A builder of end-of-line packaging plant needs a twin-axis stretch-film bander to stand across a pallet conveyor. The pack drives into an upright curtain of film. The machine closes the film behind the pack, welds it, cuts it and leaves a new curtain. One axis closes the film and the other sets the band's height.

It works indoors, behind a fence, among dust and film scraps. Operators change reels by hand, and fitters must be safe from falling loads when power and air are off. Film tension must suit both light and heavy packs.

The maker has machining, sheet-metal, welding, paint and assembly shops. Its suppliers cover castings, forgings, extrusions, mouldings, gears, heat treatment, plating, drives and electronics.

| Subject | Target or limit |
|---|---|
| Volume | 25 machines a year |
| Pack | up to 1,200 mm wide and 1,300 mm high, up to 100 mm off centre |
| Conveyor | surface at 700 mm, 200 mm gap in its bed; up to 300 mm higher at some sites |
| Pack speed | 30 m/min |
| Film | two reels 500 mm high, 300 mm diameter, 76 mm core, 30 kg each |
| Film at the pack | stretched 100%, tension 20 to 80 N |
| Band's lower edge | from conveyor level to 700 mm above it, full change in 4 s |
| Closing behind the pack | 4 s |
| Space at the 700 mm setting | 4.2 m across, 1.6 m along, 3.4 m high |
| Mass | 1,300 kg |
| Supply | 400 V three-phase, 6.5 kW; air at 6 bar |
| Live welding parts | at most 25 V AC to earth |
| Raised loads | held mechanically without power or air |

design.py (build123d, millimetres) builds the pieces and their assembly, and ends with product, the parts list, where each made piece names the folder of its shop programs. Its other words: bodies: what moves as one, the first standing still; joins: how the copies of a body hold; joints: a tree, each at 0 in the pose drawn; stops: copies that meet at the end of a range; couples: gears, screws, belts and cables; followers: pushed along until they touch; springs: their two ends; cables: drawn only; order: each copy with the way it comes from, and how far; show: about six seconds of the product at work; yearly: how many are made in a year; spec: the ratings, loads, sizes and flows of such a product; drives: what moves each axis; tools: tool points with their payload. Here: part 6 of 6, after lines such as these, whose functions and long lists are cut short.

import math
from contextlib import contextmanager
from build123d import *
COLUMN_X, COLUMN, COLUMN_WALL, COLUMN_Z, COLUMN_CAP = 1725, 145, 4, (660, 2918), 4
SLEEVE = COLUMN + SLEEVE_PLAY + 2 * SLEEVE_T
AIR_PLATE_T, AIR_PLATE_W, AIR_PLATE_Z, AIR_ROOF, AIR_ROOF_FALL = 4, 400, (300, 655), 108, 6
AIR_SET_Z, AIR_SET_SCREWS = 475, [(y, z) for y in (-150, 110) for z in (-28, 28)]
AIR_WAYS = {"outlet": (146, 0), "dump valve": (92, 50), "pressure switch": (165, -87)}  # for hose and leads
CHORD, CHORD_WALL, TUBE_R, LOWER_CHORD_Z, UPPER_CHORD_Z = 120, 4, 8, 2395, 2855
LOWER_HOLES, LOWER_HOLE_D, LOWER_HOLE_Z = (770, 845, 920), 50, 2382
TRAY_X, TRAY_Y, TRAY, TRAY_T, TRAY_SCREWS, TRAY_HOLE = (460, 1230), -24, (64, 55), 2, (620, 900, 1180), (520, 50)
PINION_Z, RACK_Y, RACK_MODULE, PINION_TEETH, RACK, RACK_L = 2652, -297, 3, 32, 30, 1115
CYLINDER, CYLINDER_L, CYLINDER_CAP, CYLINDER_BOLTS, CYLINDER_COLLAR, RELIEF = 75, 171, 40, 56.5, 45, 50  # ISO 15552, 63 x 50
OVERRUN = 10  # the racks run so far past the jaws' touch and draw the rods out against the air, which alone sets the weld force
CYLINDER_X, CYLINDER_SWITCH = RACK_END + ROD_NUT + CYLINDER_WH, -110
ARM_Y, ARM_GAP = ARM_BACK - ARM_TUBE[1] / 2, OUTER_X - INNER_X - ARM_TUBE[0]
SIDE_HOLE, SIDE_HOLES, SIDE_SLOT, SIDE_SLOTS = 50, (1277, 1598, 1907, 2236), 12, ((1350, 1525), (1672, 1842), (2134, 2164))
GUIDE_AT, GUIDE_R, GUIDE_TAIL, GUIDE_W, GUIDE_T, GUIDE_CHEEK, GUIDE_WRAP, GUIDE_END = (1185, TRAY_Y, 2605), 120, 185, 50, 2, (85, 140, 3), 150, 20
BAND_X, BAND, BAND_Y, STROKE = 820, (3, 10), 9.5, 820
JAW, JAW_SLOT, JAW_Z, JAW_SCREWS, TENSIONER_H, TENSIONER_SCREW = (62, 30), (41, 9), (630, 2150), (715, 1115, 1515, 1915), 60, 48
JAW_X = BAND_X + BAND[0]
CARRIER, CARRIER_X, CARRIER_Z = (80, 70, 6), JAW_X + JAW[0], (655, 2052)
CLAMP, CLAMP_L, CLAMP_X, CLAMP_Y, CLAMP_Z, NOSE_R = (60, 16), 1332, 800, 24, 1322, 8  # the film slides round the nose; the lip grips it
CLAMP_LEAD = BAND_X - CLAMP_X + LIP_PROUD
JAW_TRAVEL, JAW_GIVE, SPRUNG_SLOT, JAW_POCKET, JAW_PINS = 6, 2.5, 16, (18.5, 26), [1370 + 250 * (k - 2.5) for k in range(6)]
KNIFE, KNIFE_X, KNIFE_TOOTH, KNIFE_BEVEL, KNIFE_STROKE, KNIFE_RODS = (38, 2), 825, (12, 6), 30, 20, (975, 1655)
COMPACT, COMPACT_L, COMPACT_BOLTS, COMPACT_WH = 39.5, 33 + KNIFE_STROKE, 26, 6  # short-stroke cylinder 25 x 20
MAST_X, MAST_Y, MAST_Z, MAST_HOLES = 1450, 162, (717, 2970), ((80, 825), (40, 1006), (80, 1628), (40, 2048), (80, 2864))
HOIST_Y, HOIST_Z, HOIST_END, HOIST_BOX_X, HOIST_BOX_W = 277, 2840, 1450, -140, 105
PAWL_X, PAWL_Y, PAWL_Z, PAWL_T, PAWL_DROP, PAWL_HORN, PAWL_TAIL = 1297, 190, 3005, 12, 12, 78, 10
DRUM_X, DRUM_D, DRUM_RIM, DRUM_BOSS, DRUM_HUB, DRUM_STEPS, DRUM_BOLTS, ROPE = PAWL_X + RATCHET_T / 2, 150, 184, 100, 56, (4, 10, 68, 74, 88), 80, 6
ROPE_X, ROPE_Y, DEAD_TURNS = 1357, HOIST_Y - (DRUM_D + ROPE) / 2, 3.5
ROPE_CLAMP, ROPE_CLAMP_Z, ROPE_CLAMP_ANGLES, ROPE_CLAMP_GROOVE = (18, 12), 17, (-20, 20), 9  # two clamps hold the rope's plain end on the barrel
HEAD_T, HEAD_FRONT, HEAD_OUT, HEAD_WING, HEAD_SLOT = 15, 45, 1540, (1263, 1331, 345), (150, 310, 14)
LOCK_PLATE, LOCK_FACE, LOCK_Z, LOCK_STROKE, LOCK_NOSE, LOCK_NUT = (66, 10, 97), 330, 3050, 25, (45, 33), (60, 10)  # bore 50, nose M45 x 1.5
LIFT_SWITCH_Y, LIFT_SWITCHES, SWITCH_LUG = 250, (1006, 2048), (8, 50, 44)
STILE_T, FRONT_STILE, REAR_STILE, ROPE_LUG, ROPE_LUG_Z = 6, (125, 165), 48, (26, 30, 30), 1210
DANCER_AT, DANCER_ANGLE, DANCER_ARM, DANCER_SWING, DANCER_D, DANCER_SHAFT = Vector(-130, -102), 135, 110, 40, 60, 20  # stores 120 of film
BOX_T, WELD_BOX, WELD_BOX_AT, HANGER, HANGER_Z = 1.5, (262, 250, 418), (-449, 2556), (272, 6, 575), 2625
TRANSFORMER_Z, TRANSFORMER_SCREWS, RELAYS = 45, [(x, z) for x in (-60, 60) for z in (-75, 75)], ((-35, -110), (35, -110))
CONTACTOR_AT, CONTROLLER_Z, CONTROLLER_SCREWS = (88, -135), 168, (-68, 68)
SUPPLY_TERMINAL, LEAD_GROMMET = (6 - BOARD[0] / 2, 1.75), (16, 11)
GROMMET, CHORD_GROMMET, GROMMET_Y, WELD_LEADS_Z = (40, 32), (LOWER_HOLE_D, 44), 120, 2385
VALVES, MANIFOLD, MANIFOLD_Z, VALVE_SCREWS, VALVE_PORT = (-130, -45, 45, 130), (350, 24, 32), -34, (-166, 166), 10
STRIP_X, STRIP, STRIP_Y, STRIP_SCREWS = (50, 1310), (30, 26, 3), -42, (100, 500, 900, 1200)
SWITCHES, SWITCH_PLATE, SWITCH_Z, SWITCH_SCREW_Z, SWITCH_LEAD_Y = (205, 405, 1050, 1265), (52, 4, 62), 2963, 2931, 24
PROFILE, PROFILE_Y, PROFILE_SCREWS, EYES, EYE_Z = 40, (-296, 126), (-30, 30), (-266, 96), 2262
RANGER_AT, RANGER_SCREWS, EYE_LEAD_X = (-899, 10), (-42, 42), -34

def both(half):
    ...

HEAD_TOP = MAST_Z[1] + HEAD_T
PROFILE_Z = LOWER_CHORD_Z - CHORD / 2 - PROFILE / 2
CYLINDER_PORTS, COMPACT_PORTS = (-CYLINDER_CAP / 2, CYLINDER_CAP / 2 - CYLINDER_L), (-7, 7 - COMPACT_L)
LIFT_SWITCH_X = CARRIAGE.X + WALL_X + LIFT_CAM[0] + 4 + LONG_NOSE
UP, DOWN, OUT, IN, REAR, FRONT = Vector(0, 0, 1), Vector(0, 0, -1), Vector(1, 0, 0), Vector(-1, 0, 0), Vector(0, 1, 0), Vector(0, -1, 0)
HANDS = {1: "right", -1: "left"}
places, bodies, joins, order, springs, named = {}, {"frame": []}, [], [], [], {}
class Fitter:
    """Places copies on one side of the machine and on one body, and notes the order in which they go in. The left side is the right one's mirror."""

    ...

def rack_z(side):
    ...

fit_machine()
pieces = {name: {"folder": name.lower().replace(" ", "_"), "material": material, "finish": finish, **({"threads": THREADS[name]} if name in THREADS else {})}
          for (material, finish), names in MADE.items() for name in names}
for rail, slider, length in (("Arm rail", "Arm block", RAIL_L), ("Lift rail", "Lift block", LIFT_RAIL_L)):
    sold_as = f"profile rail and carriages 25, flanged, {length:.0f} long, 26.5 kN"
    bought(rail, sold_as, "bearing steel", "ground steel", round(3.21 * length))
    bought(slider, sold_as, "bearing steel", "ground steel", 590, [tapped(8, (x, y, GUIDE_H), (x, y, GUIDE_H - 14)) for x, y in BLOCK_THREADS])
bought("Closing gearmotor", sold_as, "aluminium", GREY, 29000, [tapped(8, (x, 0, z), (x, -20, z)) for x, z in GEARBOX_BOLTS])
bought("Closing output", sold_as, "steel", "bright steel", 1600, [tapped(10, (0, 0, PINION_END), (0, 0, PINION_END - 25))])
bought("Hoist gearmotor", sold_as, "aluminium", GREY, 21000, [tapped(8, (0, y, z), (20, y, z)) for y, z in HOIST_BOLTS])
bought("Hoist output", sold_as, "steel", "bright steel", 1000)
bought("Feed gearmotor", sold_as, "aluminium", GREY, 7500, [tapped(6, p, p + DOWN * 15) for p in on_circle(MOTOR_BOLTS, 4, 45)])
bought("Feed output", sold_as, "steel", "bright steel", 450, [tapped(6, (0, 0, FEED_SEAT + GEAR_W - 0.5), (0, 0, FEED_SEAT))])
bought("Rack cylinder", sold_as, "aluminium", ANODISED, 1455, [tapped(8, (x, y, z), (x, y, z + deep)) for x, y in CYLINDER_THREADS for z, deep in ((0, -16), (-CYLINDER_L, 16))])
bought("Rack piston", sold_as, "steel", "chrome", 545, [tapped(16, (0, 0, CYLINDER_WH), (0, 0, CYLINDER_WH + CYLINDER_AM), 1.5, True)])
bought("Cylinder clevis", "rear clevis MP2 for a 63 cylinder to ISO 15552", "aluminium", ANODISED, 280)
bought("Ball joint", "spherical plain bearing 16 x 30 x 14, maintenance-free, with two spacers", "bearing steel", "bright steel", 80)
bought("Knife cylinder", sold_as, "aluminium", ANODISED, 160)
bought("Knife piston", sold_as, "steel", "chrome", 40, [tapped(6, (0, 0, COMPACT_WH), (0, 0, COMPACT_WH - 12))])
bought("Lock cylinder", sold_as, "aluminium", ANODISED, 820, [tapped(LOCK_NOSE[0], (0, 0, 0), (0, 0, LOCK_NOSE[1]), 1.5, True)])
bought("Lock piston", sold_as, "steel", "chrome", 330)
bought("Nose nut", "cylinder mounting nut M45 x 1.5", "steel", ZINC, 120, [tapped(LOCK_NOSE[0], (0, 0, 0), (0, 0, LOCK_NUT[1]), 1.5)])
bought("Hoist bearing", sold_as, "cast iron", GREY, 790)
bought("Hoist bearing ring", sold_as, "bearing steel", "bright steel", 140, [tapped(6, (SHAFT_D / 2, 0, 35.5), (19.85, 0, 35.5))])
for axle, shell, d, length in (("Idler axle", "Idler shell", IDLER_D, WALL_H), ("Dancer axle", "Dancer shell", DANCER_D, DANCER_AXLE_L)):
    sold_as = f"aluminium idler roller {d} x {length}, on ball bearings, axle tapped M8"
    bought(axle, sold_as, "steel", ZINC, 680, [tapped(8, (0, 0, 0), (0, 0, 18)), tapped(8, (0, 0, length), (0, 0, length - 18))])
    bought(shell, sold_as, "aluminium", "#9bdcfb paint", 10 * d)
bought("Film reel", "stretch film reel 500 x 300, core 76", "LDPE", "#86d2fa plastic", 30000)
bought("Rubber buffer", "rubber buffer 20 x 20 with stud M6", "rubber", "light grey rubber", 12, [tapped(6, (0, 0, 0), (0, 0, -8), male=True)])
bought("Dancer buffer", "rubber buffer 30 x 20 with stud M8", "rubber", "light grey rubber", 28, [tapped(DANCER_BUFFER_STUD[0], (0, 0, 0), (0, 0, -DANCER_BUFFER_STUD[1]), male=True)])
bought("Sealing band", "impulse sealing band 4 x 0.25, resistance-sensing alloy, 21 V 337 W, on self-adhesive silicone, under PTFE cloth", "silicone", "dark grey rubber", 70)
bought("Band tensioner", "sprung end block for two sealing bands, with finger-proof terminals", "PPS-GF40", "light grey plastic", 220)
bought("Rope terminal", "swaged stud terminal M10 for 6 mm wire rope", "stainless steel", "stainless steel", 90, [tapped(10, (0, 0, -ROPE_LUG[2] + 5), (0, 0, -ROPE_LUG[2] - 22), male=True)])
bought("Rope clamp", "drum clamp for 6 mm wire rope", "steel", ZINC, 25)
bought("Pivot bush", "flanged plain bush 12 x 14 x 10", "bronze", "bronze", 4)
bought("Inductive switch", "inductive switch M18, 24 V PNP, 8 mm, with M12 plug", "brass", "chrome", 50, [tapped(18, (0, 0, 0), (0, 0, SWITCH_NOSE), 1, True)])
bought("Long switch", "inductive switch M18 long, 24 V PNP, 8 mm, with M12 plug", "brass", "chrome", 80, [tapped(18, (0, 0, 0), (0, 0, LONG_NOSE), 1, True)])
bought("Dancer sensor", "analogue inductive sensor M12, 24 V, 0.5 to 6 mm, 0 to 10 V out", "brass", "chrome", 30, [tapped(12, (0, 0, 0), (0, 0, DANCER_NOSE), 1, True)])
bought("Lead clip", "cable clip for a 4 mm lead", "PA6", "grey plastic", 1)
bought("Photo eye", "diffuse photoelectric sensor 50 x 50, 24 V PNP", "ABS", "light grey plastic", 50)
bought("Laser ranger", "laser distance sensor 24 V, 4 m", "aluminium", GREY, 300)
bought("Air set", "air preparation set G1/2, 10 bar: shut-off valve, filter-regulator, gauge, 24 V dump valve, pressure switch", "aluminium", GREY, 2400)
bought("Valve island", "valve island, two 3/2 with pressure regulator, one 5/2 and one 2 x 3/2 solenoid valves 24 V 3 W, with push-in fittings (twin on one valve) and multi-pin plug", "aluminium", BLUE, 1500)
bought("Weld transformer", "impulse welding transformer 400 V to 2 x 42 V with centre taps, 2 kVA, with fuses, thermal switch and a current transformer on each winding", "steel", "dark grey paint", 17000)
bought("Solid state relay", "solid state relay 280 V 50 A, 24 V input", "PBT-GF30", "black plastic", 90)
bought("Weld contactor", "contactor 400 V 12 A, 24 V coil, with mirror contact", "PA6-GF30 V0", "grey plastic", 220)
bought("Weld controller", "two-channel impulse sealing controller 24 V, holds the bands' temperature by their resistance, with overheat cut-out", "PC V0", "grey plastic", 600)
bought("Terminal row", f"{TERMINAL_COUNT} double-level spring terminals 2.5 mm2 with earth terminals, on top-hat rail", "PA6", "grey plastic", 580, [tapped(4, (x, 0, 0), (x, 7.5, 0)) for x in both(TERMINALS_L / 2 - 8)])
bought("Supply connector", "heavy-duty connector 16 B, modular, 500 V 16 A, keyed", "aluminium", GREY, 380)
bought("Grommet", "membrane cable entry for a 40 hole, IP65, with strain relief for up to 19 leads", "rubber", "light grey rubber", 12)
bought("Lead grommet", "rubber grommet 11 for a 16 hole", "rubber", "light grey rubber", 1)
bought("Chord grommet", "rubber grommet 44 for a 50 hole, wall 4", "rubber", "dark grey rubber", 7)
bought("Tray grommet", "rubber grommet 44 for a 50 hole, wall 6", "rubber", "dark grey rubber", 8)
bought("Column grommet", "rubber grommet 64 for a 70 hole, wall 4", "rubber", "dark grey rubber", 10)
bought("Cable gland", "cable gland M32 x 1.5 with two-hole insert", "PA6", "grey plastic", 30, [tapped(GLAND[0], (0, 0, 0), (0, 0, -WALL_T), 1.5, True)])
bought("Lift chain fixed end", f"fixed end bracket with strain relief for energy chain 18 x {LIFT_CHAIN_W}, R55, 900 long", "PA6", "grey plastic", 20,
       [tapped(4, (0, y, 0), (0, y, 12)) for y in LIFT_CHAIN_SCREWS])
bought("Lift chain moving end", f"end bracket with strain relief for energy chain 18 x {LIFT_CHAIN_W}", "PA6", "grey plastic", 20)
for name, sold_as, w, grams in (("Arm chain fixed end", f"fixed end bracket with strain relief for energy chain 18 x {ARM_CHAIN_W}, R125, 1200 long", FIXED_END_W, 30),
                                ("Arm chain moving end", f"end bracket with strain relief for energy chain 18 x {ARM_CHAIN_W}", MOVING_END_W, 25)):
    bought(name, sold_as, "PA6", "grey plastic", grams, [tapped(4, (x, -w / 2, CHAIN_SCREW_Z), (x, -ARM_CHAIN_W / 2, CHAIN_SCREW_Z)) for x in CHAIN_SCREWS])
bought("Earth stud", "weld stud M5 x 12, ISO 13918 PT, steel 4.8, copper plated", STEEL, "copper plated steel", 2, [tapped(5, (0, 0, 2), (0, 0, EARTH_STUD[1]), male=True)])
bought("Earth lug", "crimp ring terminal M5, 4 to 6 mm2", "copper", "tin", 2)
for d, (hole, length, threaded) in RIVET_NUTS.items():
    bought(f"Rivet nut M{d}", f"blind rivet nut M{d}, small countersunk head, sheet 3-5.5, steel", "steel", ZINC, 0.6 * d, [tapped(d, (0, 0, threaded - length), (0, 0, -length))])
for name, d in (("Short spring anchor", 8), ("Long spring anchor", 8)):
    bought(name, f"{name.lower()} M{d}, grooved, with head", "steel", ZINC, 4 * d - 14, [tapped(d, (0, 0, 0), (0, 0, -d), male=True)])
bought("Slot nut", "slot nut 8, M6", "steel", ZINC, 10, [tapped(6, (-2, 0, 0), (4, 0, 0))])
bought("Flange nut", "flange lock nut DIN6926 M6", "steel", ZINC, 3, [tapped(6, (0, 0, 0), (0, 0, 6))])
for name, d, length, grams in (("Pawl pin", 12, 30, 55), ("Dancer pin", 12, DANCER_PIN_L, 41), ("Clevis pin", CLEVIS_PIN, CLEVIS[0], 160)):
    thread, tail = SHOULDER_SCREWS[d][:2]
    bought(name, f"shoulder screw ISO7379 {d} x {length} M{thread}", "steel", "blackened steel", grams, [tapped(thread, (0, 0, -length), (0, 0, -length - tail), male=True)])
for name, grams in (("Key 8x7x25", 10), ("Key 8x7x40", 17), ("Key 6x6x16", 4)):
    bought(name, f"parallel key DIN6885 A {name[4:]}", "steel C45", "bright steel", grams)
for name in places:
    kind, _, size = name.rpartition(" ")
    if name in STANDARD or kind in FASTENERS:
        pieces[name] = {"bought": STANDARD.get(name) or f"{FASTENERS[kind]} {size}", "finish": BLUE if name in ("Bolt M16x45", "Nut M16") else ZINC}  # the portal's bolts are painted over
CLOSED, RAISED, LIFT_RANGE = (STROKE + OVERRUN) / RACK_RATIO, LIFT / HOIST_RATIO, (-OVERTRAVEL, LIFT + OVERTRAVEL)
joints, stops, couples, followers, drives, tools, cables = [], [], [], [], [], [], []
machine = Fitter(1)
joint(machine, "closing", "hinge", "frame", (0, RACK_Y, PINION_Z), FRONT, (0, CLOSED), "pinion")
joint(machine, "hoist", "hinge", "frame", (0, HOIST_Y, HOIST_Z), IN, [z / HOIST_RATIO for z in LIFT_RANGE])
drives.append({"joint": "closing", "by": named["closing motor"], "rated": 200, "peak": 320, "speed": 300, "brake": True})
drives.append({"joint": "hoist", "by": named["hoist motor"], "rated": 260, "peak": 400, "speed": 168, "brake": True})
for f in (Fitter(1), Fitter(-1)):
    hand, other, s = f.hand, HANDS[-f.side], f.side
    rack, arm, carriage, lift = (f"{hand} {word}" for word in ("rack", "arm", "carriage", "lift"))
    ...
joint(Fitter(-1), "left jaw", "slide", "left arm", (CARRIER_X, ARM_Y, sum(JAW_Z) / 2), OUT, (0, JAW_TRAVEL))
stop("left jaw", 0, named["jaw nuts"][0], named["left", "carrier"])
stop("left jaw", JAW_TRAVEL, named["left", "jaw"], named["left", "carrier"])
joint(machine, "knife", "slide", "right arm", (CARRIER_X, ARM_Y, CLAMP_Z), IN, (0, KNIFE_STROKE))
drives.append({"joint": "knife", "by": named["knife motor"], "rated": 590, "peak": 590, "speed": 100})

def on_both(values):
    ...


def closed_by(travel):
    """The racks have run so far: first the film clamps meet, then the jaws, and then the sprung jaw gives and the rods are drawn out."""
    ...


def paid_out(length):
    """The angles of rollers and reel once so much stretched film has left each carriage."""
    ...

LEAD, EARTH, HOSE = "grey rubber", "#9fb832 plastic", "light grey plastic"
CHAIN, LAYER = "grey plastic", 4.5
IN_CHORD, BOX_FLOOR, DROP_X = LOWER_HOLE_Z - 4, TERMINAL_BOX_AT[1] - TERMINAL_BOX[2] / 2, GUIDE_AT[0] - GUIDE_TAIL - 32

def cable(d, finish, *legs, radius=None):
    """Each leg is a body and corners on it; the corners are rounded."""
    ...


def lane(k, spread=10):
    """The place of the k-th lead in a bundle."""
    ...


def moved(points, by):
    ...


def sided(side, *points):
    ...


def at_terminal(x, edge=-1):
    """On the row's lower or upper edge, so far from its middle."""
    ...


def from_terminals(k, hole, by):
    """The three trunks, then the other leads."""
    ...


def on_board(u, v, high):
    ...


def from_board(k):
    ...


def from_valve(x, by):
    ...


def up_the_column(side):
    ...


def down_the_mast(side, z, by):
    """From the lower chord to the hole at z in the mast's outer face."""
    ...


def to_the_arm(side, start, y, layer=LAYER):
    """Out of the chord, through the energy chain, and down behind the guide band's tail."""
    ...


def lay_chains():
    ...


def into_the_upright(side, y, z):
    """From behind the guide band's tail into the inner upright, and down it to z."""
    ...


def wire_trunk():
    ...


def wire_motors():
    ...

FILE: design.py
def wire_bars():
    (x0, z0), back = WELD_BOX_AT, CHORD / 2 + HANGER[1] + BOX_T
    out_of_box = lambda y, by: moved([(x0, back + y, WELD_LEADS_Z), (x0, 0, WELD_LEADS_Z)], by)
    winding = lambda x: Vector(x0 + x, back + 125, z0 + TRANSFORMER_Z - 62)
    from_transformer = lambda x, by: [winding(x), winding(x) + DOWN * 53, *out_of_box(125, by)]
    contactor = lambda x, z: Vector(x0 + CONTACTOR_AT[0] + x, back + 50, z0 + CONTACTOR_AT[1] + z)
    stud, hood = named["weld box", "earth"], named["hood", "earth"]
    from_stud = lambda by: [stud[0], stud[1], stud[1] + REAR * 45, *out_of_box(48, by)]

    def from_controller(x, z):
        """Down behind the transformer to this height."""
        plug = Vector(x0 + x, back + 110, z0 + CONTROLLER_Z - 17)
        return [plug, plug + REAR * 65, (plug.X, plug.Y + 65, z)]

    def to_unit(x, end):
        return [*from_controller(x, end.Z), (end.X, back + 175, end.Z), end]

    cable(9, LEAD, ("frame", from_terminals(9, LOWER_HOLES[1], lane(9)) + [contactor(-8, -16), contactor(-8, -16) + REAR * 70, *out_of_box(120, lane(0))][::-1]))
    cable(9, LEAD, ("frame", [contactor(-8, 16), contactor(-8, 16) + REAR * 75, winding(0) + DOWN * 50, winding(0)]))
    cable(4, LEAD, ("frame", to_unit(50, contactor(14, 16))))
    cable(5, LEAD, ("frame", to_unit(16, winding(8) + Vector(0, 15, 10))))  # the current transformers
    cable(7, LEAD, ("frame", from_terminals(10, LOWER_HOLES[1], lane(10)) + (from_controller(0, WELD_LEADS_Z) + out_of_box(100, lane(1)))[::-1]))
    cable(4, EARTH, ("frame", from_terminals(14, LOWER_HOLES[1], lane(14)) + from_stud(lane(7))[::-1]))
    cable(4, EARTH, ("frame", stud + hood[::-1]))
    cable(4, EARTH, ("frame", [*stud, stud[1] + REAR * 120, winding(-8) + DOWN * 50, winding(-8)]))  # the centre taps
    for n, (side, (x, z)) in enumerate(zip((-1, 1), RELAYS)):
        control, load_in, load_out = (Vector(x0 + x + side * u, back + 26, z0 + z + v) for u, v in ((13, -21), (13, 21), (-13, 21)))
        cable(4, LEAD, ("frame", to_unit(side * 40, control)))
        cable(4.5, LEAD, ("frame", [winding(x + side * 13), load_in + REAR * 99, load_in]))
        hand, stud_x, high = HANDS[side], JAW_X + 24, TENSIONER_H + 16
        arm, jaw = f"{hand} arm", named[hand, "jaw body"]
        starts = from_transformer(side * 20, lane(3 + 2 * n)), [load_out, load_out + REAR * 60, *out_of_box(86, lane(4 + 2 * n))]
        z = JAW_Z[1] + high + 20
        for start, y, band in zip(starts, (-15, -10), both(BAND_Y)):
            fixed, moving = to_the_arm(side, start, y)
            cable(4.5, LEAD, fixed, (arm, moving + into_the_upright(side, y, z)), (jaw, sided(side, (stud_x, ARM_Y + band, z), (stud_x, ARM_Y + band, z - 20))))
        fixed, moving = to_the_arm(side, from_controller(side * 24, WELD_LEADS_Z) + out_of_box(110, lane(10 + n)), 0)  # the bands' voltage
        cable(4, LEAD, fixed, (arm, moving + into_the_upright(side, 0, z)), (jaw, sided(side, (stud_x + 12, ARM_Y, z), (stud_x + 12, ARM_Y, JAW_Z[1] + TENSIONER_H))))
        z = JAW_Z[0] - high
        cable(3, LEAD, (jaw, sided(side, (stud_x, ARM_Y - BAND_Y, z), (stud_x, ARM_Y - BAND_Y, z - 11), (stud_x, ARM_Y + BAND_Y, z - 11), (stud_x, ARM_Y + BAND_Y, z))))
        fixed, moving = to_the_arm(side, from_stud(lane(8 + n)), -5)
        carrier, strap, z = named[f"{hand} carrier", "earth"], named[f"{hand} jaw", "earth"], SIDE_HOLES[-1] - 10
        cable(4, EARTH, fixed, (arm, [*moving, *into_the_upright(side, -5, z), (carrier[0].X, ARM_Y, z), carrier[0]]))
        cable(4, EARTH, (arm, [carrier[0], (carrier[0].X, ARM_Y, strap[1].Z + 10)]), (jaw, [strap[1] + UP * 10, strap[0]]))


def wire_sensors():
    for k, v in enumerate(both(SUPPLY_TERMINAL[1])):  # the board's 24 V and 0 V
        top, end = at_terminal(80 + 7 * k, 1), on_board(SUPPLY_TERMINAL[0] - 3.5, v, 3)
        over, x = top + UP * (20 - 4 * k), end.X - 9 - 3 * k
        cable(2, LEAD, ("frame", [top, over, (x, over.Y, over.Z), (x, end.Y, end.Z + 20), (x, end.Y, end.Z), end]))
    top, end = at_terminal(60, 1), on_board(0, 0, 9)  # its signals
    over = top + UP * 22
    cable(7, LEAD, ("frame", [top, over, over + REAR * 45, (end.X, over.Y + 45, over.Z), (end.X, over.Y + 45, end.Z), end]))
    for k, x in enumerate(SWITCHES):
        way = moved([(0, 0, IN_CHORD), (0, 0, UPPER_CHORD_Z)], lane(k, 25))
        cable(4, LEAD, ("frame", [*from_board(k), *way, (x, SWITCH_LEAD_Y, way[-1].Z), (x, SWITCH_LEAD_Y, SWITCH_Z), (x, STRIP_Y + 38, SWITCH_Z)]))
    for k, (side, z) in enumerate(((side, z) for side in HANDS for z in LIFT_SWITCHES), 4):
        cable(4, LEAD, ("frame", from_board(k) + down_the_mast(side, z, lane(k)) + sided(side, (MAST_X + 100, LIFT_SWITCH_Y, z), (LIFT_SWITCH_X + 38, LIFT_SWITCH_Y, z))))
    for k, y in enumerate(EYES, 8):
        near = math.copysign(3, y)
        cable(4, LEAD, ("frame", [*from_board(k), (EYE_LEAD_X, near, IN_CHORD), (EYE_LEAD_X, near, PROFILE_Z - 4), (EYE_LEAD_X, y, PROFILE_Z - 4), (EYE_LEAD_X, y, EYE_Z + 25)]))
    cable(4, LEAD, ("frame", [*from_board(14), (*RANGER_AT, IN_CHORD), (*RANGER_AT, LOWER_CHORD_Z - CHORD / 2)]))

def pipe_air():
    def to_air_set(way, depth, by):
        y, z, inside = AIR_WAYS[way][0], AIR_SET_Z + AIR_WAYS[way][1], COLUMN_X - SLEEVE / 2 - 35
        level = max(z, AIR_SET_Z - 25)  # over the gusset
        return [*moved([(COLUMN_X, 0, IN_CHORD + 10)], by), (COLUMN_X + by.X, by.Y, level), (inside, by.Y, level), (inside, y, z), (COLUMN_X + SLEEVE / 2 + AIR_PLATE_T + depth, y, z)]

    cable(8, HOSE, ("frame", from_valve(0, lane(0)) + to_air_set("outlet", 25, lane(0))))
    cable(4, LEAD, ("frame", from_terminals(13, LOWER_HOLES[1], lane(13)) + to_air_set("dump valve", 37, lane(13))))
    cable(4, LEAD, ("frame", from_board(10) + to_air_set("pressure switch", 36, lane(10))))
    cable(7, LEAD, ("frame", from_terminals(12, LOWER_HOLES[1], lane(0)) + from_valve(sum(VALVES[:2]) / 2, lane(1))[::-1]))
    for n, (side, valve) in enumerate(zip((-1, 1), VALVES)):
        hose, lead = from_valve(valve + VALVE_PORT, lane(2 + n)), from_terminals(20 + n, LOWER_HOLES[1], lane(20 + n))
        for d, finish, start, y, layer, along, proud in ((6, HOSE, hose, -13, -LAYER, CYLINDER_PORTS[0], 8), (3, LEAD, lead, 5, LAYER, CYLINDER_SWITCH, 2)):
            fixed, moving = to_the_arm(side, start, y, layer)
            level, across, x = rack_z(side) - side * (CYLINDER / 2 + 30), GUIDE_AT[0] - 45 + y, CYLINDER_X - along
            tail = [(DROP_X, TRAY_Y + y, level), (across, TRAY_Y + y, level), (across, RACK_Y, level), *[(x, RACK_Y, level)] * (abs(x - across) > 20), (x, RACK_Y, rack_z(side) - side * (CYLINDER / 2 + proud))]
            cable(d, finish, fixed, (f"{HANDS[side]} arm", moving + sided(side, *tail)))
        hose, lead = from_valve(VALVES[2] + side * VALVE_PORT, lane(6 + side)), from_terminals(22 + n, LOWER_HOLES[1], lane(22 + n))
        for d, finish, start, y, behind, proud in ((4, HOSE, hose, MAST_Y, 82, 41), (3, LEAD, lead, MAST_Y + 5, 37, 36)):
            top, x = HEAD_TOP + 8, PAWL_X + 70
            tail = sided(side, (HEAD_OUT + 20, y, UPPER_CHORD_Z), (HEAD_OUT + 20, y, top), (x, y, top), (x, LOCK_FACE + behind, top), (x, LOCK_FACE + behind, LOCK_Z), (PAWL_X + proud, LOCK_FACE + behind, LOCK_Z))
            cable(d, finish, ("frame", start + up_the_column(side) + tail))
    for n, (z, hole) in enumerate(zip(KNIFE_RODS, SIDE_HOLES[::2])):
        for k, port in enumerate(COMPACT_PORTS):
            y, x = 5 * (2 * n + k) - 3, CARRIER_X + CARRIER[0] - port
            fixed, moving = to_the_arm(1, from_valve(VALVES[3] + VALVE_PORT * (2 * k - 1), lane(8 + 2 * n + k)), y, -LAYER)
            cable(4, HOSE, fixed, ("right arm", moving + into_the_upright(1, y, hole) + [(x, ARM_Y, hole), (x, ARM_Y, z + COMPACT / 2 + 6)]))
        y, x, beside = 9 + 4 * n, CARRIER_X + CARRIER[0] + COMPACT_L - 15, ARM_Y + COMPACT / 2 + 2
        fixed, moving = to_the_arm(1, from_terminals(24 + n, LOWER_HOLES[1], lane(24 + n)), y)
        cable(3, LEAD, fixed, ("right arm", moving + into_the_upright(1, y, hole) + [(x, ARM_Y + y, hole), (x, beside, z + 60), (x, beside, z + 2.5)]))


def reeve_ropes():
    """From the plain end under the two clamps, round the dead turns, and down to the carriage."""
    r, start, steps = HOIST_Y - ROPE_Y, DRUM_X + ROPE_CLAMP_Z + ROPE_CLAMP_GROOVE, round(8 * DEAD_TURNS)
    for f in (Fitter(1), Fitter(-1)):
        x = lambda k: start + (ROPE_X - start) * max(k - 1, 0) / (steps - 1)
        turns = [["hoist", f.vector((x(k), HOIST_Y + r * math.cos(a), HOIST_Z + r * math.sin(a))), f.vector((0, -math.sin(a), math.cos(a)))] for k, a in ((k, k * math.pi / 4) for k in range(-1, steps))]
        fall = [["frame", f.vector((ROPE_X, ROPE_Y, HOIST_Z)), f.vector(DOWN)], [f"{f.hand} carriage", f.vector((ROPE_X, ROPE_Y, ROPE_LUG_Z + ROPE_LUG[2] / 2 + 58)), f.vector(DOWN)]]
        cables.append({"d": ROPE, "finish": "stainless steel", "through": turns + fall})


for lay in (reeve_ropes, lay_chains, wire_trunk, wire_motors, wire_bars, wire_sensors, pipe_air):
    lay()

product = {
    "name": "Twin-axis stretch-film bander",
    "yearly": 25,
    "pieces": pieces,
    "bodies": bodies,
    "joins": joins,
    "joints": joints,
    "stops": stops,
    "couples": couples,
    "followers": followers,
    "springs": springs,
    "drives": drives,
    "tools": tools,
    "cables": cables,
    "order": order,
    "show": [
        {"move": {"hoist": 0.8 * RAISED, **paid_out(200)}, "seconds": 1.5},
        {"move": {**closed_by(STROKE - CLAMP_LEAD), **on_both({"dancer": DANCER_SWING / 2 + 5}), **paid_out(200 + CLAMP_X)}, "seconds": 1.8},
        *({"move": closed_by(STROKE + past), "seconds": 0.15} for past in (0, JAW_GIVE / 2, OVERRUN)),
        {"move": {"knife": KNIFE_STROKE, **on_both({"dancer": 0})}, "seconds": 0.4},
        {"move": {"knife": 0}, "seconds": 0.3},
        *({"move": closed_by(STROKE + past), "seconds": 0.1} for past in (JAW_GIVE / 2, 0, -CLAMP_LEAD)),
        {"move": closed_by(0), "seconds": 1.5},
        {"move": {"hoist": 0}, "seconds": 1.1},
        {"move": on_both({"lock": LOCK_STROKE}), "seconds": 0.3},
    ],
    "spec": {"volts": 400, "watts": 6500, "grams": 1130000},
}
